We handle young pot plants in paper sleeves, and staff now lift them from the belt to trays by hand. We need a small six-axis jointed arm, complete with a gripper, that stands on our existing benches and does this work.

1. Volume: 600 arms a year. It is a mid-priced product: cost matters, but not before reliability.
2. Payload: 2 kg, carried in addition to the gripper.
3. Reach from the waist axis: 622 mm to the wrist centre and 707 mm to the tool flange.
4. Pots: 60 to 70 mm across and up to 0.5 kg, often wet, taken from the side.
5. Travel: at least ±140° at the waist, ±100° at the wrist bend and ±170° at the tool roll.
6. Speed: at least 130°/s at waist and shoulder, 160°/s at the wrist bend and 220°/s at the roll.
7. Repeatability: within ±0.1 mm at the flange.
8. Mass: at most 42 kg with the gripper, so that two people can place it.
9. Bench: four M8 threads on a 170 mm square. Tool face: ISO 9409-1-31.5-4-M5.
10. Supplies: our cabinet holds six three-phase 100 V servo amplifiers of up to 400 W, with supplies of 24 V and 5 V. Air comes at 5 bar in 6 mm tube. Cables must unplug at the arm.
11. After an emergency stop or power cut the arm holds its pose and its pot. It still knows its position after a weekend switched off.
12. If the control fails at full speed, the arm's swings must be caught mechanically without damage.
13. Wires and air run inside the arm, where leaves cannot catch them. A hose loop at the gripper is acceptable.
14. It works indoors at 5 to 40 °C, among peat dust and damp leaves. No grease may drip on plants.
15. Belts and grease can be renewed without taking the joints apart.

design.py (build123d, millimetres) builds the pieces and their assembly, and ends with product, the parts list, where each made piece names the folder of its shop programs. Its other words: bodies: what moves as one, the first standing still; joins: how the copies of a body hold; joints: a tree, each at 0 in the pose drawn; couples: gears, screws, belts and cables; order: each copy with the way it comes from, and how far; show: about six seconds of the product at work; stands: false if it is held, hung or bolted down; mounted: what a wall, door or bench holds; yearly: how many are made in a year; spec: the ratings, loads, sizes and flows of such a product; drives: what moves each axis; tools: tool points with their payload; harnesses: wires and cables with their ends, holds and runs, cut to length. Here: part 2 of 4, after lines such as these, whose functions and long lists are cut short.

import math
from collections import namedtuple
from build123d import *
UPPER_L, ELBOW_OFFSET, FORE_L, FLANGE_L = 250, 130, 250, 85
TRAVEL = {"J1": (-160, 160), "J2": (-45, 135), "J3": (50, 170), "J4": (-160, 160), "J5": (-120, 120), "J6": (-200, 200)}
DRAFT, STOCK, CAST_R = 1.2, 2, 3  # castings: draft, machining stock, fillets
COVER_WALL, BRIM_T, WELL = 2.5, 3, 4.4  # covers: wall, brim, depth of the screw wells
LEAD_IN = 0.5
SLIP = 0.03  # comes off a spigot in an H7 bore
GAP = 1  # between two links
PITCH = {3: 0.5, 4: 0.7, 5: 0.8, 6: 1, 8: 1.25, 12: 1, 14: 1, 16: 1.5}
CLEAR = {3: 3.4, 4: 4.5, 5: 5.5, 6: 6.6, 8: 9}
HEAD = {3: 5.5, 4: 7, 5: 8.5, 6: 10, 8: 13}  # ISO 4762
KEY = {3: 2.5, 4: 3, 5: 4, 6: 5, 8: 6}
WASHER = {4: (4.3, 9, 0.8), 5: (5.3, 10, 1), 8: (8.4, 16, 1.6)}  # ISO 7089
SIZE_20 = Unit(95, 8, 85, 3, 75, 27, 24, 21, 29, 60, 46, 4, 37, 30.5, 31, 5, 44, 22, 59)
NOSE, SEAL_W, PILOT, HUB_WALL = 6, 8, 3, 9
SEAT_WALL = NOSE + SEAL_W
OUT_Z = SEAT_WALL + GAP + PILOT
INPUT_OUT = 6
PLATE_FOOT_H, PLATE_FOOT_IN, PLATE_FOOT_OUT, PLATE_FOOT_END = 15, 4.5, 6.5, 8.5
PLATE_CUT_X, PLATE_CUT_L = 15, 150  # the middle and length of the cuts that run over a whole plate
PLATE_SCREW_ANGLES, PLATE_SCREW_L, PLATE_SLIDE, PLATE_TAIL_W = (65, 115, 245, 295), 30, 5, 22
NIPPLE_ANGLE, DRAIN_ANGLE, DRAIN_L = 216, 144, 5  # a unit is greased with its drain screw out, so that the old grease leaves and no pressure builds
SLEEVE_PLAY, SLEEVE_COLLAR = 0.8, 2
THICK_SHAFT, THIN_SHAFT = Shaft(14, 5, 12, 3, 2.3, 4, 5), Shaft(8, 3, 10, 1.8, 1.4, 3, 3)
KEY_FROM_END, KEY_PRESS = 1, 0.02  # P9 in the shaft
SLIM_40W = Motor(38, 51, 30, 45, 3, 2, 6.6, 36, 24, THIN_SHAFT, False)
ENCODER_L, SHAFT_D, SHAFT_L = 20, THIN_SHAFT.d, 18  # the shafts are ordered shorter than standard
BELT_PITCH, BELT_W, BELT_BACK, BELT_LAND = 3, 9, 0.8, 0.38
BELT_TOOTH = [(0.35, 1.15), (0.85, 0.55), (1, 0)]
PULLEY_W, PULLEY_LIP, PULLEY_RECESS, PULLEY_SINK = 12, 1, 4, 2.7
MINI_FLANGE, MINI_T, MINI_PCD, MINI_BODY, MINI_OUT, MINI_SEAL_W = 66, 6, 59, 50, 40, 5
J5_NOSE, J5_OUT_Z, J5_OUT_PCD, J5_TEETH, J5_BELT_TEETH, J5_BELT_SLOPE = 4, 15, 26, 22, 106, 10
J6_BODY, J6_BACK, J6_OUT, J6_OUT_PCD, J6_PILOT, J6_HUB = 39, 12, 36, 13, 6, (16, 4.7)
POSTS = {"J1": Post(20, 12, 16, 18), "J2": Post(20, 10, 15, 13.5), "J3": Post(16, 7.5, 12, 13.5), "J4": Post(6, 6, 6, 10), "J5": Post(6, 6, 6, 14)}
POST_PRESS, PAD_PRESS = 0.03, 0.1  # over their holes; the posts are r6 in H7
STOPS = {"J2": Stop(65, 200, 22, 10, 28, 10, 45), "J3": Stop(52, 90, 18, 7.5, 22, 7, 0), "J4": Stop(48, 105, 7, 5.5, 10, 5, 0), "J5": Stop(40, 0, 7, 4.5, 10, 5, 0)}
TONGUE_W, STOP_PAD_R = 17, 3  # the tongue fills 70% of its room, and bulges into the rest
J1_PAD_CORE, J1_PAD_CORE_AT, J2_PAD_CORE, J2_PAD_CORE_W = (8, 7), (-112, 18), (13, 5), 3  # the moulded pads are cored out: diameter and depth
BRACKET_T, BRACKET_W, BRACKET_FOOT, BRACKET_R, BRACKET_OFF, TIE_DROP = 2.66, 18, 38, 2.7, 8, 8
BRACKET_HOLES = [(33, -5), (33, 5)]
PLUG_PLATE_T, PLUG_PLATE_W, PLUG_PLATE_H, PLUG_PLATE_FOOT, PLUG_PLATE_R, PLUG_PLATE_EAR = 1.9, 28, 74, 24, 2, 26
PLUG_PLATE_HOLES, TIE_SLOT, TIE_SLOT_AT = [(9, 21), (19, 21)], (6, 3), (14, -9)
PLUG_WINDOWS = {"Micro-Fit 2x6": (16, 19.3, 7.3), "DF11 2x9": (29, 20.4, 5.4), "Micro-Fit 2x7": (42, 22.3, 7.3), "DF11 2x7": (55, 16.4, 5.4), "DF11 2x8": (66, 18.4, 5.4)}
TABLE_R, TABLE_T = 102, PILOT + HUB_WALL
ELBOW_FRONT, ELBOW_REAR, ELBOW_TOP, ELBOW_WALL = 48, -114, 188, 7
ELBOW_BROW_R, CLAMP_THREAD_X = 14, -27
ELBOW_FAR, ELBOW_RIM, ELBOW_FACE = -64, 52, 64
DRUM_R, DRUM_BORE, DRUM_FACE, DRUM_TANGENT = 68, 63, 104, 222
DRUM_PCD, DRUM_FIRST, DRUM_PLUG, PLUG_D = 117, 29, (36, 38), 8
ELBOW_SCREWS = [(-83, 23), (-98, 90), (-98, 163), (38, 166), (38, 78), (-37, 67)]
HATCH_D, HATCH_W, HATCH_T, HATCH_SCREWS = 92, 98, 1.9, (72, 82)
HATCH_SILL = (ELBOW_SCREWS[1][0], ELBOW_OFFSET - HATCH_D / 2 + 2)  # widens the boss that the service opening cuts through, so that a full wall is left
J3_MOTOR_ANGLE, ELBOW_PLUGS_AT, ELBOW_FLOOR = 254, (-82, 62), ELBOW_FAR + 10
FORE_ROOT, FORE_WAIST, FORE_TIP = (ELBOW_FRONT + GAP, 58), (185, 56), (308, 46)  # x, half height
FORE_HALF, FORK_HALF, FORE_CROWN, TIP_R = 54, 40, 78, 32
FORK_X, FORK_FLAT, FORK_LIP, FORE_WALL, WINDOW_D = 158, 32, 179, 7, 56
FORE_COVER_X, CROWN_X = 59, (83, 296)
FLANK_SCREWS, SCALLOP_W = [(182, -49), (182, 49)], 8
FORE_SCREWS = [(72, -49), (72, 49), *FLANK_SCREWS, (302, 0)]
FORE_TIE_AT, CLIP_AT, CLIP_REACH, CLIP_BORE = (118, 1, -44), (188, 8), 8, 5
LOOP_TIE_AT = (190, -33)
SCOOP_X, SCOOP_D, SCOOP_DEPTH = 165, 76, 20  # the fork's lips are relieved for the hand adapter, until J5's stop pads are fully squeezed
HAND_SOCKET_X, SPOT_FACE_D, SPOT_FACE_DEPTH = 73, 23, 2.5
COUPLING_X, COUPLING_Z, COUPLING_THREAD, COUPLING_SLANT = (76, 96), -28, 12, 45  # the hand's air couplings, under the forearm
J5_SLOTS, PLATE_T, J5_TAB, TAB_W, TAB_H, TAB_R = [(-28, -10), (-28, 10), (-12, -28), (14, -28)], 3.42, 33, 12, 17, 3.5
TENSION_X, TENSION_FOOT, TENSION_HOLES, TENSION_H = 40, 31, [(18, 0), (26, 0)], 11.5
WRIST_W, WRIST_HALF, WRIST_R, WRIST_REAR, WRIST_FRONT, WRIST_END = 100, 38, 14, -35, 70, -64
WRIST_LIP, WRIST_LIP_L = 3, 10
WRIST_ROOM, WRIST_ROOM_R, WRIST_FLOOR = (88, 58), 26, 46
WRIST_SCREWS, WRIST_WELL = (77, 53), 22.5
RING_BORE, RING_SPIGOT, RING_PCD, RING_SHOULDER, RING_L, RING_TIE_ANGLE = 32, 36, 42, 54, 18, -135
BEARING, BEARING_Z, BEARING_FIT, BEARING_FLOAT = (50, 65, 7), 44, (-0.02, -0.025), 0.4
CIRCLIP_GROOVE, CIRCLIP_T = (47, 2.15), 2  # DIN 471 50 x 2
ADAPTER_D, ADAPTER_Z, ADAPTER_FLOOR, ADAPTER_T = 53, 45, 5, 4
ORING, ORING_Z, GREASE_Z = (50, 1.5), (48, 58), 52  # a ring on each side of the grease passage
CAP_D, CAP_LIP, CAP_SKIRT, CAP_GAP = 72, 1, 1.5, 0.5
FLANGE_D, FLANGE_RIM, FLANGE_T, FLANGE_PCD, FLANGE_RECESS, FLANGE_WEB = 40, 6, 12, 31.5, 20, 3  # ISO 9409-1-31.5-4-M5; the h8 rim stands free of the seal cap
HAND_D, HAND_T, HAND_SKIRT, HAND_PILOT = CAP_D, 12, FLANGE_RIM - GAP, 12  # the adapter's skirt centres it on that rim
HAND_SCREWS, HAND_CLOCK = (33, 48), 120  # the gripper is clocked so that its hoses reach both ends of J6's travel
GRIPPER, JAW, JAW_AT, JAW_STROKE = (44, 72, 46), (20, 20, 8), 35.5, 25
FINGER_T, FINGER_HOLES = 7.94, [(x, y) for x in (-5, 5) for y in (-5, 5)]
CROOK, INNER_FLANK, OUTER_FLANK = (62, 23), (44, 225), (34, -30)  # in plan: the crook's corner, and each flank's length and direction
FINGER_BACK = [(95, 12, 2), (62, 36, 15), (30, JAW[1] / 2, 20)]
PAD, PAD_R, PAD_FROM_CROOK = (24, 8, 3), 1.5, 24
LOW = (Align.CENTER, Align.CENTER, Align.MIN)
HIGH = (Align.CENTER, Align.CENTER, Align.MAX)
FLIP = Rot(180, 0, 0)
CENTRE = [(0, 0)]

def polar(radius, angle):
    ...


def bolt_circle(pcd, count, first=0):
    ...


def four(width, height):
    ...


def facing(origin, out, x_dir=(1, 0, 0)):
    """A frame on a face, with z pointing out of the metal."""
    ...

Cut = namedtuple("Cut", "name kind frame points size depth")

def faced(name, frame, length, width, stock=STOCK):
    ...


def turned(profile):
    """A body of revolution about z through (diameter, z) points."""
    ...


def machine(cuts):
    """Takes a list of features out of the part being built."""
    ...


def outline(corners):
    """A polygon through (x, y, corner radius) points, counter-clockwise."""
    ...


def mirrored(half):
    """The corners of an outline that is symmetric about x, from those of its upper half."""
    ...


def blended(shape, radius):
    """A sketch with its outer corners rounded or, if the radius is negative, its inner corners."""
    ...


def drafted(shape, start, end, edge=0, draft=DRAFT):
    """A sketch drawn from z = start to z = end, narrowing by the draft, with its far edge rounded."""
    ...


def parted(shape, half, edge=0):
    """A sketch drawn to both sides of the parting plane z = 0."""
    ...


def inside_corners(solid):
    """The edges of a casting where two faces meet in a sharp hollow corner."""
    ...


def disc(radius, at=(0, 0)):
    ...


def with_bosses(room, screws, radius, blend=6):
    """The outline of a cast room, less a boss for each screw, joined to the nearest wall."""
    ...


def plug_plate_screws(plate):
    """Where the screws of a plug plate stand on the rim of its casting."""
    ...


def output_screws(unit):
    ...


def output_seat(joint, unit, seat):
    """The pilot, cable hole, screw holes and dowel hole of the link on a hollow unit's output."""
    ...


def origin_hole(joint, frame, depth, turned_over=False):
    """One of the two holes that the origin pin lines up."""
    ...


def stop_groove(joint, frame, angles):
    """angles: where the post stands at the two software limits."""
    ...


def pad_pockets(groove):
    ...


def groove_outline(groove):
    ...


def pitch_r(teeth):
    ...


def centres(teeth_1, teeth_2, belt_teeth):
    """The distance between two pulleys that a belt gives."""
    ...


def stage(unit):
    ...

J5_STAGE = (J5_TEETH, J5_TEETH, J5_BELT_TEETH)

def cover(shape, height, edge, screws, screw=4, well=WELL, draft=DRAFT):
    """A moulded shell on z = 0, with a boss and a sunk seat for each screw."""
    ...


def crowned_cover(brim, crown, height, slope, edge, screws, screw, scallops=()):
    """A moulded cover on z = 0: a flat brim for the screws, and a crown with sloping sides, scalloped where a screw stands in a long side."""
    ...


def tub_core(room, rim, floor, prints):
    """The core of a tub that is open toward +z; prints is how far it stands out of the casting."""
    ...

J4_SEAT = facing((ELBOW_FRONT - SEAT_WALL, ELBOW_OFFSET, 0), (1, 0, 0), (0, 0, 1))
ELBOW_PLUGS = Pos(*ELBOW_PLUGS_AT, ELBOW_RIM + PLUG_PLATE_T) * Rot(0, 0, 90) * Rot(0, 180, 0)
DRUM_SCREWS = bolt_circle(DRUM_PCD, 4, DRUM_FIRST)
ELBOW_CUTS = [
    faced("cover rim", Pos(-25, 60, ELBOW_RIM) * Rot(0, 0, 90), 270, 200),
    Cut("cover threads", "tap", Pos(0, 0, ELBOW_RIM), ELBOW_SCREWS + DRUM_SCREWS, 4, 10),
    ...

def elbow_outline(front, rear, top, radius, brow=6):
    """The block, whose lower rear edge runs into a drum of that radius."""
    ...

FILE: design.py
def elbow_skin():
    """The elbow as cast, without its core: a tub that is open toward the side cover and the drum cap, and parts there."""
    with BuildSketch() as outside:
        Circle(DRUM_R)
        add(elbow_outline(ELBOW_FRONT + 4, ELBOW_REAR - 4, ELBOW_TOP, DRUM_R, ELBOW_BROW_R))
    with BuildPart() as skin:
        add(drafted(blended(outside.sketch, -CAST_R), ELBOW_RIM + STOCK, ELBOW_FAR + STOCK, CAST_R))
        add(drafted(disc(DRUM_R - 8), ELBOW_FAR + STOCK, ELBOW_FAR - STOCK))
        fillet(inside_corners(skin.solid()), 2)
    return skin.part


def elbow_core(prints=1):
    with BuildSketch() as inside:
        Circle(DRUM_BORE)
        add(elbow_outline(ELBOW_FRONT - SEAT_WALL - STOCK, ELBOW_REAR + 6, ELBOW_TOP - ELBOW_WALL, DRUM_BORE))
        with BuildLine(mode=Mode.PRIVATE):  # the drum's wall runs on inside the block, and leaves the harness a way behind it
            rib = CenterArc((0, 0), DRUM_BORE + 3.5, 45, DRUM_FIRST + 45)
        SlotArc(rib, 8, mode=Mode.SUBTRACT)
        with Locations(polar(DRUM_R - 0.5, DRUM_FIRST + 90)):
            SlotCenterToCenter(18, 12, rotation=DRUM_FIRST + 90, mode=Mode.SUBTRACT)
    room = with_bosses(inside.sketch, ELBOW_SCREWS[:3] + [HATCH_SILL] + DRUM_SCREWS[:1] + DRUM_SCREWS[2:] + plug_plate_screws(ELBOW_PLUGS), 5.5, 5.5)
    with BuildPart() as core:
        add(tub_core(room, ELBOW_RIM + STOCK, ELBOW_FLOOR, prints))
        add(drafted(disc(SIZE_20.flange / 2 + 7), ELBOW_FAR + 6, ELBOW_FAR + SEAT_WALL + STOCK), mode=Mode.SUBTRACT)
    return core.part


def make_elbow():
    with BuildPart() as elbow:
        add(elbow_skin())
        add(elbow_core(), mode=Mode.SUBTRACT)
        machine(ELBOW_CUTS)
    return elbow.part


def make_elbow_cover():
    with BuildSketch() as shape:
        add(elbow_outline(ELBOW_FRONT - 1.5, ELBOW_REAR, ELBOW_TOP - 3, DRUM_R))
        Circle(DRUM_R + 0.4, mode=Mode.SUBTRACT)
    return cover(blended(shape.sketch, 4.5), ELBOW_FACE - ELBOW_RIM, 3.5, ELBOW_SCREWS)


def make_drum_cap():
    """Covers the J3 motor. A thin nozzle reaches the reducer's grease nipple through its plugged hole."""
    height = DRUM_FACE - ELBOW_RIM
    with BuildPart() as cap:
        add(cover(disc(DRUM_R), height, 4, DRUM_SCREWS))
        with Locations((*polar(*DRUM_PLUG), height)):
            Cylinder(PLUG_D / 2, COVER_WALL, align=HIGH, mode=Mode.SUBTRACT)
    return cap.part


def make_elbow_rear_cover():
    with BuildPart() as plate:
        with BuildSketch():
            RectangleRounded(HATCH_W, HATCH_W, 12)
            with Locations(*four(*HATCH_SCREWS)):
                Circle(CLEAR[4] / 2, mode=Mode.SUBTRACT)
        extrude(amount=HATCH_T)
    return plate.part


# ================================================================ forearm
J4_OUTPUT = Pos(0, -ELBOW_OFFSET) * J4_SEAT
CABLE_SIDE, BELT_SIDE = Pos(0, 0, FORE_HALF), Pos(0, 0, -FORE_HALF) * FLIP
J5_SINK = FORE_HALF - (WRIST_HALF - PILOT + J5_OUT_Z)
J5_LINE = BELT_SIDE * Pos(FORE_L, 0) * Rot(0, 0, -J5_BELT_SLOPE)
J5_SEAT = J5_LINE * Pos(0, 0, -J5_SINK) * FLIP
J5_MOTOR = J5_LINE * Pos(-centres(*J5_STAGE), 0)
FORE_TOP, FORE_UNDER = [facing((0, side * FORE_ROOT[1], 0), (0, side, 0)) for side in (1, -1)]
COUPLINGS = [(x, COUPLING_Z) for x in COUPLING_X]
FORE_BRACKET = Pos(*FORE_TIE_AT) * Rot(0, 0, 90)
ROOT_INSIDE = FORE_ROOT[0] + TABLE_T
ROOT = J4_OUTPUT * Pos(0, 0, SEAT_WALL + GAP)
J4_GROOVE = stop_groove("J4", ROOT * FLIP, [limit - STOPS["J4"].angle for limit in TRAVEL["J4"]])
J5_POST = CABLE_SIDE * Pos(FORE_L, 0) * Pos(*polar(*STOPS["J5"][:2]))
FOREARM_CUTS = [
    faced("cable side", CABLE_SIDE * Pos(178, 0), 280, 130),
    Cut("bearing seat", "bore", CABLE_SIDE, [(FORE_L, 0)], BEARING[1] + BEARING_FIT[1], FORE_HALF - BEARING_Z),
    Cut("ring passage", "mill", Pos(FORE_L, 0, BEARING_Z), CENTRE, BEARING[1] - 4, BEARING_Z - FORK_HALF + 2),
    Cut("root screw seat", "pocket", CABLE_SIDE, [(ROOT_INSIDE + 11, 0)], (22, 72, 10), FORE_HALF + 30),
    Cut("bracket pad", "pocket", FORE_BRACKET * Pos(0, 0, 3), [(BRACKET_FOOT / 2, 0)], (BRACKET_FOOT + 10, BRACKET_W + 8, 10), 3),
    Cut("cover and clip threads", "tap", CABLE_SIDE, [*FORE_SCREWS, CLIP_AT, LOOP_TIE_AT], 3, 8.5),
    Cut("stop pin hole", "ream", J5_POST, CENTRE, POSTS["J5"].shank, FORE_HALF - FORK_HALF + 2),
    origin_hole("J5", CABLE_SIDE * Pos(FORE_L, 0), FORE_HALF - FORK_HALF + 2),
    faced("belt side", BELT_SIDE * Pos(178, 0), 280, 130),
    Cut("J5 flange seat", "mill", J5_LINE, CENTRE, MINI_FLANGE + 1, J5_SINK),
    Cut("J5 reducer and seal bore", "bore", J5_SEAT * FLIP, CENTRE, MINI_BODY, 12),
    Cut("motor window", "pocket", J5_MOTOR, CENTRE, (46, 42, 6), 17),
    Cut("J5 flange threads", "tap", J5_SEAT * FLIP, bolt_circle(MINI_PCD, 6, 30), 3, 7),
    Cut("motor plate threads", "tap", J5_MOTOR, J5_SLOTS, 4, 15),
    Cut("tension block threads", "tap", J5_MOTOR * Pos(TENSION_X, 0), TENSION_HOLES, 3, 8),
    Cut("bracket threads", "tap", FORE_BRACKET * Pos(0, 0, -FORE_HALF - FORE_BRACKET.position.Z) * FLIP, BRACKET_HOLES, 3, 14),
    Cut("cover threads", "tap", BELT_SIDE, FORE_SCREWS, 3, 8.5),
    faced("root", ROOT * FLIP, 124, 128, 4),
    *output_seat("J4", SIZE_20, J4_OUTPUT),
    pad_pockets(J4_GROOVE),
    origin_hole("J4", ROOT, 17, turned_over=True),
    *[Cut("relief for the hand", "mill", side, [(SCOOP_X + SCOOP_D / 2, 0)], SCOOP_D, SCOOP_DEPTH) for side in (FORE_TOP, FORE_UNDER)],
    Cut("hand socket seat", "mill", FORE_TOP, [(HAND_SOCKET_X, 0)], SPOT_FACE_D, SPOT_FACE_DEPTH),
    Cut("hand socket thread", "tap", FORE_TOP, [(HAND_SOCKET_X, 0)], 16, 19),
    Cut("air couplings' seat", "pocket", FORE_UNDER, [(sum(COUPLING_X) / 2, COUPLING_Z)], (COUPLING_X[1] - COUPLING_X[0] + SPOT_FACE_D, SPOT_FACE_D, 10), SPOT_FACE_DEPTH),
    Cut("air coupling threads", "tap", FORE_UNDER, COUPLINGS, COUPLING_THREAD, 18),
]


def forearm_outline(root, tip=FORE_TIP[0], inset=0, corner=4):
    return outline(mirrored([(root, FORE_ROOT[1] - inset, corner), (FORE_WAIST[0], FORE_WAIST[1] - inset, 300), (tip, FORE_TIP[1] - inset, TIP_R)]))


def forearm_skin():
    """The forearm as cast, without its core. It parts on z = 0."""
    return parted(forearm_outline(FORE_ROOT[0] - 3), FORE_HALF + STOCK)


def forearm_core(prints=1):
    """The motor room, the driver window in its front wall and the gap of the fork."""
    high, front, rear = FORE_WAIST[1] - 5, FORK_X - FORE_WALL, ROOT_INSIDE + STOCK
    room = outline(mirrored([(rear, high - 8, 6), (FORE_SCREWS[0][0] + 6, high - 8, 6), (FORE_SCREWS[0][0] + 14, high, 6), (front + 14, high, 6), (front, FORK_FLAT + 2, 6)]))
    edge = FORE_ROOT[1] + 5 + prints
    gap = outline(mirrored([(FORK_X, FORK_FLAT, 10), (FORK_LIP + 1, FORE_ROOT[1] - 2, 6), (FORK_LIP + 1, edge, 0), (FORE_TIP[0] + 4 + prints, edge, 0)]))
    with BuildPart() as core:
        add(drafted(room, FORE_HALF + STOCK, FORE_BRACKET.position.Z + STOCK, CAST_R, 1))
        add(drafted(room, FORE_HALF + STOCK, FORE_HALF + STOCK + prints, 0, 3))
        add(parted(gap, FORK_HALF, CAST_R))
        with BuildSketch(Plane.YZ.offset(front - 5)):
            Circle(WINDOW_D / 2)
        extrude(amount=FORE_WALL + 10)
    return core.part


def make_forearm():
    with BuildPart() as forearm:
        add(forearm_skin())
        add(forearm_core(), mode=Mode.SUBTRACT)
        machine(FOREARM_CUTS)
        extrude(groove_outline(J4_GROOVE), amount=-J4_GROOVE.depth, mode=Mode.SUBTRACT)
    return forearm.part


def make_forearm_cover():
    return crowned_cover(forearm_outline(FORE_COVER_X, FORE_TIP[0] - 1, 1.2), forearm_outline(*CROWN_X, 3, 20), FORE_CROWN - FORE_HALF, 24, 7, FORE_SCREWS, 3, FLANK_SCREWS)


# ================================================================ wrist
RING_SIDE = facing((0, WRIST_HALF, 0), (0, 1, 0))
DRIVE_SIDE = facing((0, -WRIST_HALF, 0), (0, -1, 0))
GREASE_SIDE = facing((-WRIST_W / 2, 0, GREASE_Z), (-1, 0, 0), (0, 1, 0))
RELIEF_SIDE = Rot(0, 0, 180) * GREASE_SIDE
WRIST_BACK = Pos(0, 0, WRIST_REAR) * FLIP
J6_FACE = WRIST_FRONT + CAP_GAP + CAP_SKIRT  # the J6 unit stands proud of the body, so the cap's screws clamp the unit and nothing else
J6_SEAT = J6_FACE - MINI_T
RING_FACE = RING_SIDE * Rot(0, 0, -90)  # x along the tool
J5_GROOVE = stop_groove("J5", RING_FACE, TRAVEL["J5"])
DRIVE_WALL = 6
DRIVE_INSIDE = WRIST_HALF - PILOT - DRIVE_WALL

WRIST_CUTS = [
    *[faced(name, frame, WRIST_W + 2 * WRIST_LIP + 4, 2 * (WRIST_HALF + STOCK) + 4, 4) for name, frame in (("rear", WRIST_BACK), ("front", Pos(0, 0, WRIST_FRONT)))],
    *[faced("side", Pos(0, 0, (WRIST_REAR + WRIST_FRONT) / 2) * side, WRIST_W, WRIST_FRONT - WRIST_REAR + 8) for side in (DRIVE_SIDE, RING_SIDE)],
    Cut("J5 screws' seat", "pocket", WRIST_BACK, [(0, DRIVE_INSIDE - 12)], (52, 24, 10), 18 - WRIST_REAR),
    Cut("cover threads", "tap", WRIST_BACK, four(*WRIST_SCREWS), 3, 7),
    Cut("J6 flange recess", "mill", Pos(0, 0, WRIST_FRONT), CENTRE, MINI_FLANGE + 0.6, WRIST_FRONT - J6_SEAT + ADAPTER_T),
    Cut("adapter bore", "bore", Pos(0, 0, J6_SEAT - ADAPTER_T), CENTRE, ADAPTER_D, J6_SEAT - ADAPTER_T - WRIST_FLOOR + 3),
    Cut("J6 flange threads", "tap", Pos(0, 0, J6_SEAT - ADAPTER_T), bolt_circle(MINI_PCD, 6, 30), 3, 8),
    Cut("J5 output pilot", "bore", DRIVE_SIDE, CENTRE, MINI_OUT, PILOT),
    Cut("J5 output screws", "drill", DRIVE_SIDE * Pos(0, 0, -PILOT), bolt_circle(J5_OUT_PCD, 6), CLEAR[3], DRIVE_WALL + 1),
    Cut("ring pilot", "bore", RING_SIDE, CENTRE, RING_SPIGOT, 9),
    Cut("ring threads", "tap", RING_SIDE, bolt_circle(RING_PCD, 4), 3, 9),
    pad_pockets(J5_GROOVE),
    origin_hole("J5", RING_FACE, 4.5),
    origin_hole("J6", Pos(0, 0, WRIST_FRONT), 7.5),
    *[Cut("grease passage", "drill", side, CENTRE, CLEAR[3], (WRIST_W - ADAPTER_D) / 2 + 1) for side in (GREASE_SIDE, RELIEF_SIDE)],
    Cut("nipple thread", "tap", GREASE_SIDE, CENTRE, 6, 8),
    Cut("relief fitting's thread", "tap", RELIEF_SIDE, CENTRE, 6, 8),
]


def wrist_outline():
    return outline([(x, y, WRIST_R) for x, y in four(WRIST_W, 2 * WRIST_HALF)])


def wrist_prism(width, sides, radius, rear, front):
    """A body along z between two values of y, with round corners. Its flanks and ends have draft from the parting on y = 0."""
    (x0, y0), (x1, y1) = [(width / 2 - abs(y) * math.tan(math.radians(DRAFT)), y) for y in sides]
    with BuildPart() as prism:
        with BuildSketch(Plane.XY.offset(rear - 1)):
            add(outline([(-x0, y0, radius), (x0, y0, radius), (width / 2, 0, 0), (x1, y1, radius), (-x1, y1, radius), (-width / 2, 0, 0)]))
        extrude(amount=front - rear + 2)
        add(Plane.XZ * parted(outline([(-width, rear, 0), (width, rear, 0), (width, front, 0), (-width, front, 0)]), WRIST_HALF + 2 * STOCK), mode=Mode.INTERSECT)
    return prism.part


def wrist_skin():
    """The wrist as cast, without its core."""
    sides, front = (-WRIST_HALF - STOCK, WRIST_HALF + STOCK), WRIST_FRONT + STOCK + 1
    with BuildPart() as skin:
        add(wrist_prism(WRIST_W, sides, WRIST_R + STOCK, WRIST_REAR - STOCK - 1, front))
        add(wrist_prism(WRIST_W + 2 * WRIST_LIP, sides, WRIST_R + STOCK, WRIST_FRONT - WRIST_LIP_L, front))
    return skin.part


def wrist_core(prints=1):
    """The J6 motor's room and the adapter's bore; prints is how far it stands out of the casting."""
    (length, width), low, beyond = WRIST_ROOM, STOCK - DRIVE_INSIDE, STOCK + 1 + prints
    neck = ADAPTER_D - 2 * STOCK - 2
    with BuildPart() as core:
        add(wrist_prism(length, (low, low + width), WRIST_ROOM_R, WRIST_REAR - beyond, WRIST_FRONT))
        split(bisect_by=Plane.XY.offset(WRIST_FLOOR), keep=Keep.BOTTOM)
        fillet(core.faces().sort_by(Axis.Z)[-1].edges(), CAST_R)
        add(turned([(0, 0), (neck, 0), (neck, WRIST_FRONT + beyond), (0, WRIST_FRONT + beyond + 1.5)]))
    return core.part


def make_wrist_body():
    with BuildPart() as wrist:
        add(wrist_skin())
        add(wrist_core(), mode=Mode.SUBTRACT)
        machine(WRIST_CUTS)
        extrude(groove_outline(J5_GROOVE), amount=-J5_GROOVE.depth, mode=Mode.SUBTRACT)
    return wrist.part


def make_wrist_cover():
    return cover(wrist_outline(), WRIST_REAR - WRIST_END, 12, four(*WRIST_SCREWS), 3, WRIST_WELL)


RING_SEAT = BEARING_Z - WRIST_HALF - BEARING_FLOAT  # the J5 unit alone locates the wrist along its axis
RING_GROOVE = RING_SEAT + BEARING[2] + 2 * BEARING_FLOAT
RING_OUTSIDE = [(RING_SPIGOT - 1, -3), (RING_SPIGOT - SLIP, -2.5), (RING_SPIGOT - SLIP, 0), (RING_SHOULDER, 0), (RING_SHOULDER, RING_SEAT),
                (BEARING[0] + BEARING_FIT[0], RING_SEAT), (BEARING[0] + BEARING_FIT[0], RING_L - LEAD_IN), (BEARING[0] - 1, RING_L)]
RING_INSIDE = [(RING_BORE + 1.6, -3), (RING_BORE, -2.2), (RING_BORE, RING_L - 1.5), (RING_BORE + 3, RING_L)]
RING_TIE = Rot(0, 0, RING_TIE_ANGLE) * Pos(RING_PCD / 2, 0, RING_L)
RING_CUTS = [Cut("screw holes", "drill", Pos(0, 0, RING_L), bolt_circle(RING_PCD, 4), CLEAR[3], RING_L + 1),
             Cut("tie mount thread", "tap", RING_TIE, CENTRE, 3, 7)]


def make_hollow_ring():  # carries the wrist in the second cheek and lets the J6 wires out
    with BuildPart() as ring:
        add(turned(RING_OUTSIDE + RING_INSIDE[::-1]))
        add(tube(CIRCLIP_GROOVE[0], RING_SHOULDER, RING_GROOVE, RING_GROOVE + CIRCLIP_GROOVE[1]), mode=Mode.SUBTRACT)
        machine(RING_CUTS)
    return ring.part


ADAPTER_OUTSIDE = [(ADAPTER_D - 1, ADAPTER_Z), (ADAPTER_D - SLIP, ADAPTER_Z + LEAD_IN), (ADAPTER_D - SLIP, J6_SEAT - ADAPTER_T), (MINI_FLANGE, J6_SEAT - ADAPTER_T), (MINI_FLANGE, J6_SEAT)]
ADAPTER_INSIDE = [(SLIM_40W.spigot + 1, ADAPTER_Z), (SLIM_40W.spigot, ADAPTER_Z + LEAD_IN), (SLIM_40W.spigot, ADAPTER_Z + ADAPTER_FLOOR),
                  (J6_BODY, ADAPTER_Z + ADAPTER_FLOOR), (J6_BODY, J6_SEAT - LEAD_IN), (J6_BODY + 1, J6_SEAT)]
ORING_GROOVE = (ADAPTER_D - 2.4, 2)
ADAPTER_CUTS = [Cut("flange holes", "drill", Pos(0, 0, J6_SEAT), bolt_circle(MINI_PCD, 6, 30), CLEAR[3], ADAPTER_T + 1),
                Cut("motor threads", "tap", Pos(0, 0, ADAPTER_Z) * FLIP, bolt_circle(SLIM_40W.pcd, 2, -45), 3, 7),
                *[Cut("grease passage", "drill", side * Pos(0, 0, (ADAPTER_D - WRIST_W) / 2), CENTRE, CLEAR[3], 9)
                  for side in (GREASE_SIDE, RELIEF_SIDE)]]  # the first is also the way to the wave generator's set screw


def make_j6_adapter():  # left bare, like its seat: it earths the wrist through the J6 motor's frame
    with BuildPart() as adapter:
        add(turned(ADAPTER_OUTSIDE + ADAPTER_INSIDE[::-1]))
        for z in ORING_Z:
            add(tube(ORING_GROOVE[0], MINI_FLANGE, z - ORING_GROOVE[1] / 2, z + ORING_GROOVE[1] / 2), mode=Mode.SUBTRACT)
        machine(ADAPTER_CUTS)
    return adapter.part


CAP_T, CAP_SINK = FLANGE_L - FLANGE_RIM - J6_FACE, 3.3
CAP_OUTSIDE = [(CAP_D, -CAP_SKIRT), (CAP_D, CAP_T - LEAD_IN), (CAP_D - 1, CAP_T)]
CAP_PILOT = [(MINI_FLANGE + 0.6, -CAP_SKIRT), (MINI_FLANGE, 0.3 - CAP_SKIRT), (MINI_FLANGE, 0)]  # centres the seal on the unit's flange
# The seal goes in from behind against the cap's lip, so grease cannot push it out
CAP_INSIDE = [(MINI_BODY + 0.6, 0), (MINI_BODY, LEAD_IN), (MINI_BODY, CAP_T - CAP_LIP), (FLANGE_D + 3, CAP_T - CAP_LIP), (FLANGE_D + 3, CAP_T)]
CAP_CUTS = [Cut("screw holes", "drill", Pos(0, 0, CAP_T), bolt_circle(MINI_PCD, 6, 30), CLEAR[3], CAP_T + 1),
            Cut("screw heads", "counterbore", Pos(0, 0, CAP_T), bolt_circle(MINI_PCD, 6, 30), 6, CAP_SINK)]


def make_seal_cap():
    with BuildPart() as cap:
        add(turned(CAP_OUTSIDE + (CAP_PILOT + CAP_INSIDE)[::-1]))
        machine(CAP_CUTS)
    return cap.part


FLANGE_PIN, FLANGE_PIN_DEPTH = [(FLANGE_PCD / 2, 0)], 7.5
FLANGE_OUTSIDE = [(FLANGE_D - SLIP - 2 * LEAD_IN, -FLANGE_T), (FLANGE_D - SLIP, LEAD_IN - FLANGE_T), (FLANGE_D - SLIP, -1), (FLANGE_D - 1.2, 0)]
FLANGE_INSIDE = [(J6_PILOT, -FLANGE_T), (J6_PILOT, FLANGE_WEB - FLANGE_T), (FLANGE_RECESS, FLANGE_WEB - FLANGE_T), (FLANGE_RECESS, -LEAD_IN), (FLANGE_RECESS + 1, 0)]
FLANGE_CUTS = [Cut("tool threads", "tap", Pos(), bolt_circle(FLANGE_PCD, 4, 45), 5, 7.5),  # blind: there is grease behind the flange
               Cut("tool pin hole", "ream", Pos(), FLANGE_PIN, 5, FLANGE_PIN_DEPTH),
               Cut("output screws", "drill", Pos(0, 0, FLANGE_WEB - FLANGE_T), bolt_circle(J6_OUT_PCD, 6), CLEAR[3], FLANGE_WEB + 1)]


def make_tool_flange():  # ISO 9409-1-31.5-4-M5
    with BuildPart() as flange:
        add(turned(FLANGE_OUTSIDE + FLANGE_INSIDE[::-1]))
        machine(FLANGE_CUTS)
    return flange.part


# ================================================================ hand
HAND_SINK, GRIPPER_SEAT = 6, Pos(0, 0, HAND_T) * Rot(0, 0, HAND_CLOCK)
HAND_OUTSIDE = [(HAND_D - 1, -HAND_SKIRT), (HAND_D, LEAD_IN - HAND_SKIRT), (HAND_D, HAND_T - LEAD_IN), (HAND_D - 1, HAND_T)]
HAND_INSIDE = [(FLANGE_D + 1, -HAND_SKIRT), (FLANGE_D, LEAD_IN - HAND_SKIRT), (FLANGE_D, 0), (HAND_PILOT, 0), (HAND_PILOT, HAND_T - LEAD_IN), (HAND_PILOT + 1, HAND_T)]
HAND_CUTS = [Cut("flange screws", "drill", Pos(0, 0, HAND_T), bolt_circle(FLANGE_PCD, 4, 45), CLEAR[5], HAND_T + 1),
             Cut("screw heads", "counterbore", Pos(0, 0, HAND_T), bolt_circle(FLANGE_PCD, 4, 45), 9.5, HAND_SINK),
             Cut("pin hole", "ream", Pos(0, 0, HAND_T), FLANGE_PIN, 5, HAND_T + 1),
             Cut("gripper threads", "tap", GRIPPER_SEAT, four(*HAND_SCREWS), 4, 10)]


def make_hand_adapter():
    with BuildPart() as adapter:
        add(turned(HAND_OUTSIDE + HAND_INSIDE[::-1]))
        machine(HAND_CUTS)
    return adapter.part


def from_crook(length, angle):
    x, y = polar(length, angle)
    return CROOK[0] + x, CROOK[1] + y


FINGER_CORNERS = [(-JAW[0] / 2 - 1, -JAW[1] / 2, 3), (JAW[0] / 2, -JAW[1] / 2, 20), (*from_crook(*INNER_FLANK), 10), (*CROOK, 5), (*from_crook(*OUTER_FLANK), 1.5),
                  *FINGER_BACK, (-JAW[0] / 2 - 1, JAW[1] / 2, 3)]
FINGER_CUTS = [Cut("screw holes", "drill", Pos(0, 0, FINGER_T), FINGER_HOLES, CLEAR[4], FINGER_T + 1)]
PAD_SEAT = Pos(*from_crook(PAD_FROM_CROOK, INNER_FLANK[1]), FINGER_T / 2) * Rot(0, 0, INNER_FLANK[1]) * Rot(-90, 0, 0)


def make_finger():
    """The open fingers pass a pot of 60 to 70 from the side. The bare outer flanks slide it back onto the rubber pads of the inner ones,
    so it stands centred on four points; they hold 70 N dry and 33 N wet. The second finger is the same piece turned over."""
    with BuildPart() as finger:
        extrude(outline(FINGER_CORNERS), amount=FINGER_T)
        machine(FINGER_CUTS)
    return finger.part


def make_finger_pad():
    with BuildPart() as pad:
        with BuildSketch():
            RectangleRounded(*PAD[:2], PAD_R)
        extrude(amount=PAD[2])
    return pad.part


# ================================================================ made parts of the drives
def tube(bore, outside, low, high):
    return turned([(bore, low), (outside, low), (outside, high), (bore, high)])


def post_profile(post):
    shank = post.shank + POST_PRESS
    return [(post.shank - 0.6, -post.length), (shank, 1 - post.length), (shank, 0), (post.d, 0), (post.d, post.height - LEAD_IN), (post.d - 2 * LEAD_IN, post.height)]


def make_stop_post(post):
    """Pressed in until its head seats on z = 0."""
    return turned([(0, -post.length), *post_profile(post), (0, post.height)])


def j2_pad_outline():
    """A round head for the pocket and a tongue that follows the groove, about the joint's axis."""
    stop = STOPS["J2"]
    with BuildSketch() as shape:
        Circle(stop.radius + TONGUE_W / 2)
        Circle(stop.radius - TONGUE_W / 2, mode=Mode.SUBTRACT)
        Polygon((0, 0), (2 * stop.radius, 0), polar(2 * stop.radius, math.degrees(stop.tongue / stop.radius)), align=None, mode=Mode.INTERSECT)
        with Locations((stop.radius, 0)):
            Circle(stop.pad / 2)
        fillet([corner for corner in shape.vertices() if corner.Y > 1], STOP_PAD_R)
    return shape.sketch


def make_j2_stop_pad():
    """The second pad is the same piece turned over."""
    stop = STOPS["J2"]
    with BuildPart() as pad:
        extrude(j2_pad_outline(), amount=stop.thick)
        with BuildSketch():
            with BuildLine(mode=Mode.PRIVATE):
                path = CenterArc((0, 0), stop.radius, math.degrees(J2_PAD_CORE[0] / stop.radius), math.degrees((stop.tongue - J2_PAD_CORE[0] - TONGUE_W / 2) / stop.radius))
            SlotArc(path, J2_PAD_CORE_W)
            add(disc(J2_PAD_CORE[0] / 2, (stop.radius, 0)))
        extrude(amount=J2_PAD_CORE[1], taper=DRAFT, mode=Mode.SUBTRACT)
    return pad.part


def sleeve_profile(unit):
    d, low, high = unit.bore - SLEEVE_PLAY, -round(unit.back + PLATE_FOOT_H + unit.plate - 0.9, 1), OUT_Z + HUB_WALL
    bore, collar = unit.passage, unit.shaft + 4.6
    return ([(d - 0.6, low), (d, low + 0.3), (d, OUT_Z - SLEEVE_COLLAR), (collar, OUT_Z - SLEEVE_COLLAR), (collar, OUT_Z), (d, OUT_Z), (d, high - 0.3), (d - 0.6, high)],
            [(bore + 1, low), (bore, low + 1), (bore, high - 1), (bore + 1, high)])


def make_cable_sleeve(unit):
    """Keeps the harness off the spinning input shaft. Its collar is caught between the output and the link."""
    outside, inside = sleeve_profile(unit)
    return turned(outside + inside[::-1])


def plate_screws(unit):
    return [polar(unit.foot_r, angle) for angle in PLATE_SCREW_ANGLES]


def motor_screws(motor):
    return bolt_circle(motor.pcd, motor.screws, 45)


def motor_plate_casting(unit, motor):
    """A web for the motor, with a tail for the harness bracket, on two feet that straddle the belt. It parts at the motor's face.
    The notches beside the tail are the ways for the grease gun and the drain tube."""
    (x, y), half = plate_screws(unit)[0], motor.spigot / 2 + 5
    nose, tail, toe, wide = centres(*stage(unit)) + half, -BRACKET_OFF - BRACKET_FOOT - 1, x + PLATE_FOOT_END, y + PLATE_FOOT_OUT
    web, sole, lane = unit.plate + STOCK, unit.plate + PLATE_FOOT_H + STOCK, y - PLATE_FOOT_IN - STOCK
    corner = round(half - motor_screws(motor)[0][0])
    plan = outline(mirrored([(tail, PLATE_TAIL_W / 2, 4), (-0.55 * unit.foot_r, PLATE_TAIL_W / 2, 5), (-0.8 * unit.foot_r, wide, 4), (toe, wide, 10), (nose, half - 1.5, corner)]))
    with BuildPart() as casting:
        add(drafted(plan, -STOCK, sole))
        with BuildSketch(Plane.YZ):
            add(outline([(-lane, web, CAST_R), (lane, web, CAST_R), (lane + 0.5, sole + 1, 0), (-lane - 0.5, sole + 1, 0)]))
        extrude(amount=nose + 1, both=True, mode=Mode.SUBTRACT)
        with BuildSketch(Plane.XZ):  # the feet run out as ribs toward the motor
            add(outline([(toe + PLATE_FOOT_H, web, 0), (nose + 1, web, 0), (nose + 1, sole + 1, 0), (toe - 1, sole + 1, 0)]))
        extrude(amount=wide + 1, both=True, mode=Mode.SUBTRACT)
    return casting.part


def motor_plate_cuts(unit, motor):
    (x, y), motor_x, sole = plate_screws(unit)[0], centres(*stage(unit)), unit.plate + PLATE_FOOT_H
    return [faced("feet", Pos(0, 0, sole) * Rot(0, 0, 90), 2 * (y + PLATE_FOOT_OUT) + 2, 63),
            Cut("belt lane", "pocket", Pos(0, 0, sole), [(PLATE_CUT_X, 0)], (PLATE_CUT_L, 2 * (y - PLATE_FOOT_IN), 10), PLATE_FOOT_H),
            Cut("web beyond the ribs", "pocket", Pos(0, 0, unit.plate + STOCK), [(x + PLATE_FOOT_END + PLATE_FOOT_H + 30, 0)], (60, 2 * (y + PLATE_FOOT_OUT) + 20, 10), STOCK),
            faced("motor face", FLIP * Pos(PLATE_CUT_X, 0), PLATE_CUT_L, 2 * (y + PLATE_FOOT_OUT) + 2),
            Cut("motor pilot", "bore", FLIP, [(motor_x, 0)], motor.spigot, unit.plate + 0.5),
            Cut("sleeve hole", "slot", FLIP, CENTRE, (PLATE_SLIDE, unit.bore + 1), unit.plate + 0.5),  # the cable sleeve ends in it, so the plate guards the pulley
            *[Cut("tension slots", "slot", side, plate_screws(unit), (PLATE_SLIDE, CLEAR[4]), sole / 2 + 0.5) for side in (Pos(0, 0, sole), FLIP)],
            Cut("motor threads", "tap", FLIP * Pos(motor_x, 0), [(u, -v) for u, v in motor_screws(motor)], motor.screw, unit.plate + 2),
            Cut("bracket threads", "tap", FLIP * Pos(-BRACKET_OFF, 0) * Rot(0, 0, 180), BRACKET_HOLES, 3, unit.plate + 2)]


def make_motor_plate(unit, motor):
    with BuildPart() as plate:
        add(motor_plate_casting(unit, motor))
        machine(motor_plate_cuts(unit, motor))
    return plate.part


def angle_piece(foot, height, width, thick, radius):
    """A strip bent square: its foot lies on z = 0 toward +x, its leg stands on x = 0."""
    with BuildPart() as angle:
        with BuildSketch(Plane.XZ):
            add(outline([(0, 0, radius + thick), (foot, 0, 0), (foot, thick, 0), (thick, thick, radius), (thick, height, 0), (0, height, 0)]))
        extrude(amount=width / 2, both=True)
    return angle.part


TIE_NOTCH = (5.5, 5)


def make_bracket(height):
    """A harness that runs along its leg is tied to the waist, one that runs across it to an ear of the head."""
    with BuildPart() as bracket:
        add(angle_piece(BRACKET_FOOT, height, BRACKET_W, BRACKET_T, BRACKET_R))
        with Locations(*BRACKET_HOLES):
            Hole(CLEAR[3] / 2)
        with Locations((0, -BRACKET_W / 2, height - TIE_DROP), (0, BRACKET_W / 2, height - TIE_DROP)):
            Box(4 * BRACKET_T, 2 * TIE_NOTCH[0], TIE_NOTCH[1], mode=Mode.SUBTRACT)
    return bracket.part


def plug_plate_foot():
    bend = PLUG_PLATE_T + PLUG_PLATE_R + 1
    with BuildSketch() as foot:
        add(outline([(bend, 0, 0), (PLUG_PLATE_FOOT, 0, 0), (PLUG_PLATE_FOOT, PLUG_PLATE_EAR, 3), (bend, PLUG_PLATE_EAR, 3)]))
        with Locations(*PLUG_PLATE_HOLES):
            Circle(CLEAR[3] / 2, mode=Mode.SUBTRACT)
    return foot.sketch


def make_plug_plate():
    """Hangs into a link from its rim. The panel housings of the plug pairs snap into its windows."""
    with BuildPart() as plate:
        add(angle_piece(PLUG_PLATE_FOOT, PLUG_PLATE_H, PLUG_PLATE_W, PLUG_PLATE_T, PLUG_PLATE_R))
        extrude(plug_plate_foot(), amount=PLUG_PLATE_T)
        with Locations(TIE_SLOT_AT):
            Box(*TIE_SLOT, 4 * PLUG_PLATE_T, mode=Mode.SUBTRACT)
        for z, *window in PLUG_WINDOWS.values():
            with Locations((0, 0, z)):
                Box(4 * PLUG_PLATE_T, *window, mode=Mode.SUBTRACT)
    return plate.part


J5_PLATE_CUTS = [Cut("motor threads", "tap", Pos(0, 0, PLATE_T), motor_screws(SLIM_40W), 3, PLATE_T + 2)]
TENSION_CUTS = [Cut("foot holes", "drill", Pos(0, 0, PLATE_T), TENSION_HOLES, CLEAR[3], PLATE_T + 1),
                Cut("tension thread", "tap", facing((0, 0, TENSION_H), (-1, 0, 0), (0, 1, 0)), CENTRE, 3, PLATE_T + 2)]
J5_PLATE_EDGE = 22


def j5_plate_blank():
    with BuildSketch() as blank:
        add(outline([(-36, -18, 4), (-20, -34, 4), (J5_PLATE_EDGE, -34, 4), (J5_PLATE_EDGE, 21, 4), (-20, 21, 4), (-36, 17, 4)]))
        Circle(SLIM_40W.spigot / 2 + 0.15, mode=Mode.SUBTRACT)
        with Locations(*J5_SLOTS):
            SlotCenterToCenter(3, CLEAR[4], mode=Mode.SUBTRACT)
    return blank.sketch


def make_j5_motor_plate():
    """The tension bolt pushes on its tab."""
    with BuildPart() as plate:
        extrude(j5_plate_blank(), amount=PLATE_T)
        add(Pos(J5_TAB, 0) * Rot(0, 0, 180) * angle_piece(J5_TAB - J5_PLATE_EDGE, TAB_H, TAB_W, PLATE_T, TAB_R))
        machine(J5_PLATE_CUTS)
    return plate.part


def make_tension_block():
    with BuildPart() as block:
        add(angle_piece(TENSION_FOOT, TAB_H, TAB_W, PLATE_T, TAB_R))
        machine(TENSION_CUTS)
    return block.part


# ================================================================ bought units
def holes(frame, points, d, depth):
    return Cut("holes", "mill", frame, points, d, depth)


def threads(cuts):
    """The tapped holes of a bought unit, as the product lists them."""
    return [{"male": False, "d": cut.size, "pitch": PITCH[cut.size], "from": at(cut.frame, x, y), "to": at(cut.frame, x, y, -cut.depth)} for cut in cuts for x, y in cut.points]


def at(frame, x=0, y=0, z=0):
    return [round(v, 4) for v in (frame * Pos(x, y, z)).position]


def way(frame, x=0, y=0, z=1):
    return [round(v, 6) for v in (frame * Pos(x, y, z)).position - frame.position]


def key_seat(shaft, z):
    """The floor of a shaft's keyway, whose middle is at z."""
    return facing((0, shaft.d / 2 - shaft.seat, z), (0, 1, 0), (0, 0, 1))


def motor_key_seat(shaft):
    return key_seat(shaft, SHAFT_L - KEY_FROM_END - shaft.key_l / 2)


def make_key(shaft, under=0):  # DIN 6885 A
    with BuildPart() as key:
        with BuildSketch():
            SlotOverall(shaft.key_l, shaft.key - under)
        extrude(amount=shaft.key)
    return key.part


def hub_keyway(shaft, top, length):
    reach = shaft.d / 2 + shaft.groove
    return Cut("keyway", "face", Pos(0, reach / 2, top), CENTRE, (shaft.key, reach), length)


def housing_threads(unit):
    rear = Pos(0, 0, -unit.back) * FLIP
    return [holes(rear, plate_screws(unit), 4, 10.5), holes(rear, [polar(unit.foot_r, -angle) for angle in (NIPPLE_ANGLE, DRAIN_ANGLE)], 6, 8)]


def output_threads(unit):
    return [holes(Pos(0, 0, OUT_Z), output_screws(unit), unit.out_screw, 10)]


def input_threads(unit):
    return [holes(Pos(0, 0, -unit.back - INPUT_OUT) * FLIP, bolt_circle(unit.hub_pcd, 4), 3, 5.4)]


def make_reducer_housing(unit):
    """Circular spline, outer race of the crossed roller bearing, and input cover."""
    with BuildPart() as housing:
        add(turned([(unit.shaft + 1, -unit.back), (unit.body - 1.6, -unit.back), (unit.body, 0.8 - unit.back), (unit.body, -unit.thick), (unit.flange, -unit.thick), (unit.flange, 0),
                    (unit.body - SLIP, 0), (unit.body - SLIP, NOSE - 0.8), (unit.body - 1.6, NOSE), (unit.out + 1, NOSE), (unit.out + 1, -4), (unit.shaft + 1, -4)]))
        machine([holes(Pos(), bolt_circle(unit.pcd, 12), CLEAR[unit.screw], unit.thick), *housing_threads(unit)])
    return housing.part


def make_reducer_output(unit):
    """Flexspline and inner race, with a ground track for the oil seal."""
    with BuildPart() as output:
        add(turned([(unit.shaft + 1, -3.7), (unit.out - SLIP, -3.7), (unit.out - SLIP, OUT_Z - 0.8), (unit.out - 1.2, OUT_Z), (unit.shaft + 4.7, OUT_Z),
                    (unit.shaft + 4.7, OUT_Z - SLEEVE_COLLAR), (unit.shaft + 1, OUT_Z - SLEEVE_COLLAR)]))
        machine([*output_threads(unit), holes(Pos(0, 0, OUT_Z), [(-unit.out_pcd / 2, 0)], 4, 6)])
    return output.part


def make_reducer_input(unit):
    """The hollow shaft of the wave generator."""
    low, high = -unit.back - INPUT_OUT, OUT_Z - SLEEVE_COLLAR - 1
    with BuildPart() as shaft:
        add(turned([(unit.bore, low), (unit.hub - SLIP, low), (unit.hub - SLIP, -unit.back - 0.4), (unit.shaft, -unit.back - 0.4), (unit.shaft, high), (unit.bore, high)]))
        machine(input_threads(unit))
    return shaft.part


J5_BACK, J5_GREASE_PORTS = Pos(0, 0, -MINI_T) * FLIP, [polar(21, 0), polar(21, 120)]  # nipple and drain
J5_HOUSING_THREADS = [holes(J5_BACK, J5_GREASE_PORTS, 6, MINI_T)]
J5_OUTPUT_THREADS = [holes(Pos(0, 0, J5_OUT_Z), bolt_circle(J5_OUT_PCD, 6), 3, 7.5)]
J5_PULLEY_Z = J5_SINK + PLATE_T + 1
J5_KEY_SEAT = key_seat(THIN_SHAFT, -J5_PULLEY_Z - PULLEY_W / 2)
J6_OUT_Z = FLANGE_L - FLANGE_T
J6_OUTPUT_THREADS = [holes(Pos(0, 0, J6_OUT_Z), bolt_circle(J6_OUT_PCD, 6), 3, 6.5)]
J6_HUB_THREAD = [holes(facing((J6_HUB[0] / 2, 0, GREASE_Z), (1, 0, 0), (0, 1, 0)), CENTRE, 3, (J6_HUB[0] - SHAFT_D) / 2 + LEAD_IN)]


def make_j5_housing():
    with BuildPart() as housing:
        add(turned([(SHAFT_D + 0.4, -MINI_T), (MINI_FLANGE, -MINI_T), (MINI_FLANGE, 0), (MINI_BODY - SLIP, 0), (MINI_BODY - SLIP, J5_NOSE - LEAD_IN), (MINI_BODY - 1, J5_NOSE),
                    (MINI_OUT + 0.6, J5_NOSE), (MINI_OUT + 0.6, 1), (SHAFT_D + 0.4, 1)]))
        machine([holes(Pos(), bolt_circle(MINI_PCD, 6, 30), CLEAR[3], MINI_T), *J5_HOUSING_THREADS])
    return housing.part


def make_j5_output():
    with BuildPart() as output:
        add(turned([(0, 6.3), (30.6, 6.3), (30.6, 1.3), (MINI_OUT - SLIP, 1.3), (MINI_OUT - SLIP, J5_OUT_Z - 0.8), (MINI_OUT - 1.2, J5_OUT_Z), (0, J5_OUT_Z)]))
        machine(J5_OUTPUT_THREADS)
    return output.part


def make_j5_input():
    end = -J5_PULLEY_Z - PULLEY_W
    with BuildPart() as shaft:
        add(turned([(0, end), (SHAFT_D - 1, end), (SHAFT_D - SLIP, end + LEAD_IN), (SHAFT_D - SLIP, 1.3), (30, 1.3), (30, 6), (0, 6)]))
        add(J5_KEY_SEAT * make_key(THIN_SHAFT, KEY_PRESS), mode=Mode.SUBTRACT)
    return shaft.part


def make_j6_housing():
    low = J6_SEAT - J6_BACK
    with BuildPart() as housing:
        add(turned([(28.6, low), (J6_BODY - 1, low), (J6_BODY - SLIP, low + LEAD_IN), (J6_BODY - SLIP, J6_SEAT), (MINI_FLANGE - SLIP, J6_SEAT), (MINI_FLANGE - SLIP, J6_FACE),
                    (J6_OUT + 0.6, J6_FACE), (J6_OUT + 0.6, J6_SEAT - 1.3), (28.6, J6_SEAT - 1.3)]))
        machine([holes(Pos(0, 0, J6_FACE), bolt_circle(MINI_PCD, 6, 30), CLEAR[3], MINI_T)])
    return housing.part


def make_j6_output():
    with BuildPart() as output:
        add(turned([(0, J6_SEAT - 1), (J6_OUT, J6_SEAT - 1), (J6_OUT, J6_OUT_Z), (J6_PILOT - SLIP, J6_OUT_Z), (J6_PILOT - SLIP, J6_OUT_Z + 2), (J6_PILOT - 1, J6_OUT_Z + 2.5), (0, J6_OUT_Z + 2.5)]))
        machine(J6_OUTPUT_THREADS)
    return output.part

def make_j6_wave_generator():
    """The motor shaft's key drives it, and a set screw in its hub locates it."""
    low, high, (hub, length) = J6_SEAT - J6_BACK, J6_SEAT - 1.3, J6_HUB
    with BuildPart() as generator:
        add(turned([(SHAFT_D, low - length), (hub, low - length), (hub, low), (28, low), (28, high), (SHAFT_D, high)]))
        machine([*J6_HUB_THREAD, hub_keyway(THIN_SHAFT, high, high - low + length)])
    return generator.part


def motor_length(motor):
    return motor.stator + motor.brake + ENCODER_L


def motor_section(motor, relieved=True):
    with BuildSketch() as section:
        Rectangle(motor.frame, motor.frame)
        Circle(motor.corner / 2, mode=Mode.INTERSECT)
        if relieved:
            with PolarLocations(motor.pcd / 2 + 3, 4, 45):
                SlotCenterToCenter(6, HEAD[motor.screw] + 1.5, mode=Mode.SUBTRACT)
    return section.sketch


def sockets(motor):
    """The mouths of a motor's power and encoder sockets, beside it or on its end."""
    if motor.side_sockets:
        return Pos(8, -motor.frame / 2 - 5, 10 - motor.stator), Pos(-3, -motor.frame / 2 - 4, 8 - motor_length(motor))
    return Pos(0, 8, -motor_length(motor)) * FLIP, Pos(0, -8, -motor_length(motor)) * FLIP


POWER_PLUG, ENCODER_PLUG = (10.3, 7.3, 6.2), (16.2, 4.9, 4.7)  # Micro-Fit 2x3 and JST PH 7


def make_motor_stator(motor):
    with BuildPart() as stator:
        extrude(motor_section(motor), amount=-motor.stator)
        extrude(motor_section(motor, False), amount=-motor.ear)
        Cylinder(motor.spigot / 2 - SLIP / 2, 2.5, align=LOW)
        Hole(SHAFT_D / 2 + 0.2)
        machine([holes(Pos(), motor_screws(motor), CLEAR[motor.screw], motor.ear), holes(Pos(0, 0, 2.5), CENTRE, motor.shaft.d + 0.4, 11),
                 holes(Pos(0, 0, -8), CENTRE, motor.frame / 2 + 0.8, motor.stator - 14)])
        if motor.side_sockets:
            with Locations(sockets(motor)[0]):
                Box(13, 12, 9, align=HIGH)
                Box(*POWER_PLUG, align=HIGH, mode=Mode.SUBTRACT)
    return stator.part


def make_motor_rotor(motor):
    d, nose, tail = SHAFT_D - SLIP, motor.shaft.d - SLIP, -motor.stator - motor.brake - 8
    with BuildPart() as rotor:
        add(turned([(0, tail), (d, tail), (d, 6.4 - motor.stator), (motor.frame / 2, 6.4 - motor.stator), (motor.frame / 2, -8.4), (nose, -8.4), (nose, SHAFT_L - LEAD_IN), (nose - 1, SHAFT_L), (0, SHAFT_L)]))
        add(motor_key_seat(motor.shaft) * make_key(motor.shaft, KEY_PRESS), mode=Mode.SUBTRACT)
        with Locations((0, 0, -motor.stator - 0.4)):  # the brake's friction disc
            Cylinder(0.38 * motor.frame, 3, align=HIGH)
    return rotor.part


def make_motor_brake(motor):
    with BuildPart() as brake:
        extrude(Pos(0, 0, -motor.stator) * motor_section(motor), amount=-motor.brake)
        machine([holes(Pos(0, 0, -motor.stator), CENTRE, d, depth) for d, depth in ((0.76 * motor.frame + 1, 3.8), (SHAFT_D + 1, motor.brake))])
    return brake.part


def make_motor_encoder(motor):
    front = Pos(0, 0, -motor.stator - motor.brake)
    power, signal = sockets(motor)
    with BuildPart() as encoder:
        extrude(front * motor_section(motor), amount=-ENCODER_L)
        machine([holes(front, CENTRE, SHAFT_D + 1, 9)])
        with Locations(signal if motor.side_sockets else power):
            Box(19, 10, 7, align=HIGH) if motor.side_sockets else Box(*POWER_PLUG, align=HIGH, mode=Mode.SUBTRACT)
        with Locations(signal):
            Box(*ENCODER_PLUG, align=HIGH, mode=Mode.SUBTRACT)
    return encoder.part


def belt_point(drive, s, h):
    """The point s along a belt, clockwise from the top of its first pulley, and h outside its pitch line."""
    r1, r2, span = pitch_r(drive[0]), pitch_r(drive[1]), centres(*drive)
    a = math.asin((r1 - r2) / span)
    run, wrap = span * math.cos(a), r2 * (math.pi - 2 * a)
    if s < run:
        return (r1 + h) * math.sin(a) + s * math.cos(a), (r1 + h) * math.cos(a) - s * math.sin(a)
    if s < run + wrap:
        t = math.pi / 2 - a - (s - run) / r2
        return span + (r2 + h) * math.cos(t), (r2 + h) * math.sin(t)
    s -= run + wrap
    if s < run:
        return span + (r2 + h) * math.sin(a) - s * math.cos(a), -(r2 + h) * math.cos(a) - s * math.sin(a)
    t = a - math.pi / 2 - (s - run) / r1
    return (r1 + h) * math.cos(t), (r1 + h) * math.sin(t)


def mesh_angles(drive):
    """The angles at which the two pulleys stand so that their grooves take the belt's teeth."""
    teeth = [belt_point(drive, (k + 0.5) * BELT_PITCH, 0) for k in range(drive[2])]
    (x1, y1), (x2, y2) = min(teeth), max(teeth)
    return math.degrees(math.atan2(y1, x1)), math.degrees(math.atan2(y2, x2 - centres(*drive)))


def make_belt(drive):
    r1, r2, span = pitch_r(drive[0]) + BELT_BACK, pitch_r(drive[1]) + BELT_BACK, centres(*drive)
    slant = 90 - math.degrees(math.asin((r1 - r2) / span))
    (x1, y1), (x2, y2) = polar(r1, slant), polar(r2, slant)
    tooth = [(-u, depth) for u, depth in BELT_TOOTH[::-1]] + BELT_TOOTH
    with BuildPart() as belt:
        with BuildSketch():
            with BuildLine():
                Line((x1, -y1), (span + x2, -y2))
                ThreePointArc((span + x2, -y2), (span + r2, 0), (span + x2, y2))
                Line((span + x2, y2), (x1, y1))
                ThreePointArc((x1, y1), (-r1, 0), (x1, -y1))
            make_face()
            Polygon(*[belt_point(drive, (k + 0.5) * BELT_PITCH + u, -BELT_LAND - depth) for k in range(drive[2]) for u, depth in tooth][::-1], align=None, mode=Mode.SUBTRACT)
        extrude(amount=BELT_W)
    return belt.part


def toothed_wheel(teeth, bore):
    """A pulley with one flange, on z = 0. The two pulleys of a belt have their flanges on opposite sides."""
    tip = pitch_r(teeth) - BELT_LAND
    with BuildPart() as wheel:
        with BuildSketch():
            Circle(tip)
            with PolarLocations(tip, teeth):
                Polygon((0.3, 1.1), (-0.6, 0.9), (-1.28, 0.4), (-1.28, -0.4), (-0.6, -0.9), (0.3, -1.1), align=None, mode=Mode.SUBTRACT)
        extrude(amount=PULLEY_W)
        Cylinder(tip + 2, PULLEY_LIP, align=LOW)
        Hole(bore / 2)
    return wheel.part


def set_screw_tips(shaft, z):
    """Where a hub's set screws bear: on the shaft and, a quarter turn on, on its key."""
    return [facing(((shaft.d - SLIP) / 2, 0, z), (1, 0, 0), (0, 1, 0)), key_seat(shaft, z) * Pos(0, 0, shaft.key)]


def set_screw_threads(teeth, shaft):
    mouth = facing((pitch_r(teeth), 0, PULLEY_W / 2), (1, 0, 0), (0, 1, 0))
    return [holes(Rot(0, 0, angle) * mouth, CENTRE, shaft.screw, pitch_r(teeth) - shaft.d / 2 + LEAD_IN) for angle in (0, 90)]


def make_shaft_pulley(teeth, shaft):
    with BuildPart() as pulley:
        add(toothed_wheel(teeth, shaft.d))
        machine([hub_keyway(shaft, PULLEY_W, PULLEY_W), *set_screw_threads(teeth, shaft)])
    return pulley.part


def make_hollow_pulley(unit):
    with BuildPart() as pulley:
        add(toothed_wheel(unit.teeth, unit.bore))
        machine([holes(FLIP, CENTRE, unit.hub, PULLEY_RECESS), holes(Pos(0, 0, PULLEY_W), CENTRE, unit.hub, PULLEY_SINK),
                 holes(FLIP, bolt_circle(unit.hub_pcd, 4), CLEAR[3], PULLEY_W)])
    return pulley.part


def make_oil_seal(shaft, outside, width):
    """Its open side looks toward -z."""
    # As sold the case is 0.2 over its bore and the lip 1 under its shaft; both are drawn as fitted
    return turned([(outside, 0), (outside, width), (shaft + 2, width), (shaft - SLIP, 0.4 * width), (shaft - SLIP, 0.25 * width), (shaft + 3, 0.2 * width),
                   (shaft + 4.5, width - 1.5), (outside - 3, width - 1.5), (outside - 3, 0)])


def make_bearing_ring(inner):
    bore, outside, width = BEARING
    middle = (bore + outside) / 2
    return tube(bore, middle - 0.1, 0, width) if inner else tube(middle + 0.1, outside, 0, width)


def make_circlip():
    with BuildPart() as clip:
        add(tube(CIRCLIP_GROOVE[0], 55, 0, CIRCLIP_T))
        with Locations((25, 0)):
            Box(10, 4, 3 * CIRCLIP_T, mode=Mode.SUBTRACT)
        with Locations(polar(25.5, 9), polar(25.5, -9)):
            Hole(1)
    return clip.part


def make_o_ring():
    with BuildPart() as ring:
        Torus((ORING[0] + ORING[1]) / 2, ORING[1] / 2)
    return ring.part


def make_grease_nipple():  # DIN 71412 A M6
    with BuildPart() as nipple:
        add(turned([(2, -5.5), (6, -5.5), (6, 3), (4.4, 4.5), (4.4, 6), (6.5, 7.5), (6.5, 8.5), (4, 10.5), (0, 10.5), (0, 8), (2, 8)]))
        with BuildSketch():
            RegularPolygon(3.5, 6, major_radius=False)
            Circle(1, mode=Mode.SUBTRACT)
        extrude(amount=3)
    return nipple.part


def make_relief_fitting():
    with BuildPart() as fitting:
        add(turned([(3, -5.5), (6, -5.5), (6, 4.5), (5, 5), (0, 5), (0, 3), (3, 3)]))
        with BuildSketch():
            RegularPolygon(4, 6, major_radius=False)
            Circle(1.5, mode=Mode.SUBTRACT)
        extrude(amount=3)
    return fitting.part


def make_screw(d, length, button=False):
    head, high = (1.9 * d, 0.55 * d) if button else (HEAD[d], d)
    crown = [(head, 0.08 * d), (0.9 * head, 0.22 * d), (0.8 * d, high)] if button else [(head, 0.9 * d), (0.9 * head, high)]
    with BuildPart() as screw:
        add(turned([(0, -length), (0.77 * d, -length), (d, 0.12 * d - length), (d, 0), (head, 0), *crown, (0, high)]))
        with BuildSketch(Plane.XY.offset(high)):
            RegularPolygon((KEY[d] - 0.5 * button) / 2, 6, major_radius=False)
        extrude(amount=-0.55 * high, mode=Mode.SUBTRACT)
    return screw.part


def make_washer_screw(d, length):
    """ISO 10644: a cap screw with a captive washer, whose underside is z = 0."""
    _, outside, thick = WASHER[d]
    with BuildPart() as screw:
        Cylinder(outside / 2, thick, align=LOW)
        with Locations((0, 0, thick)):
            add(make_screw(d, length))
    return screw.part
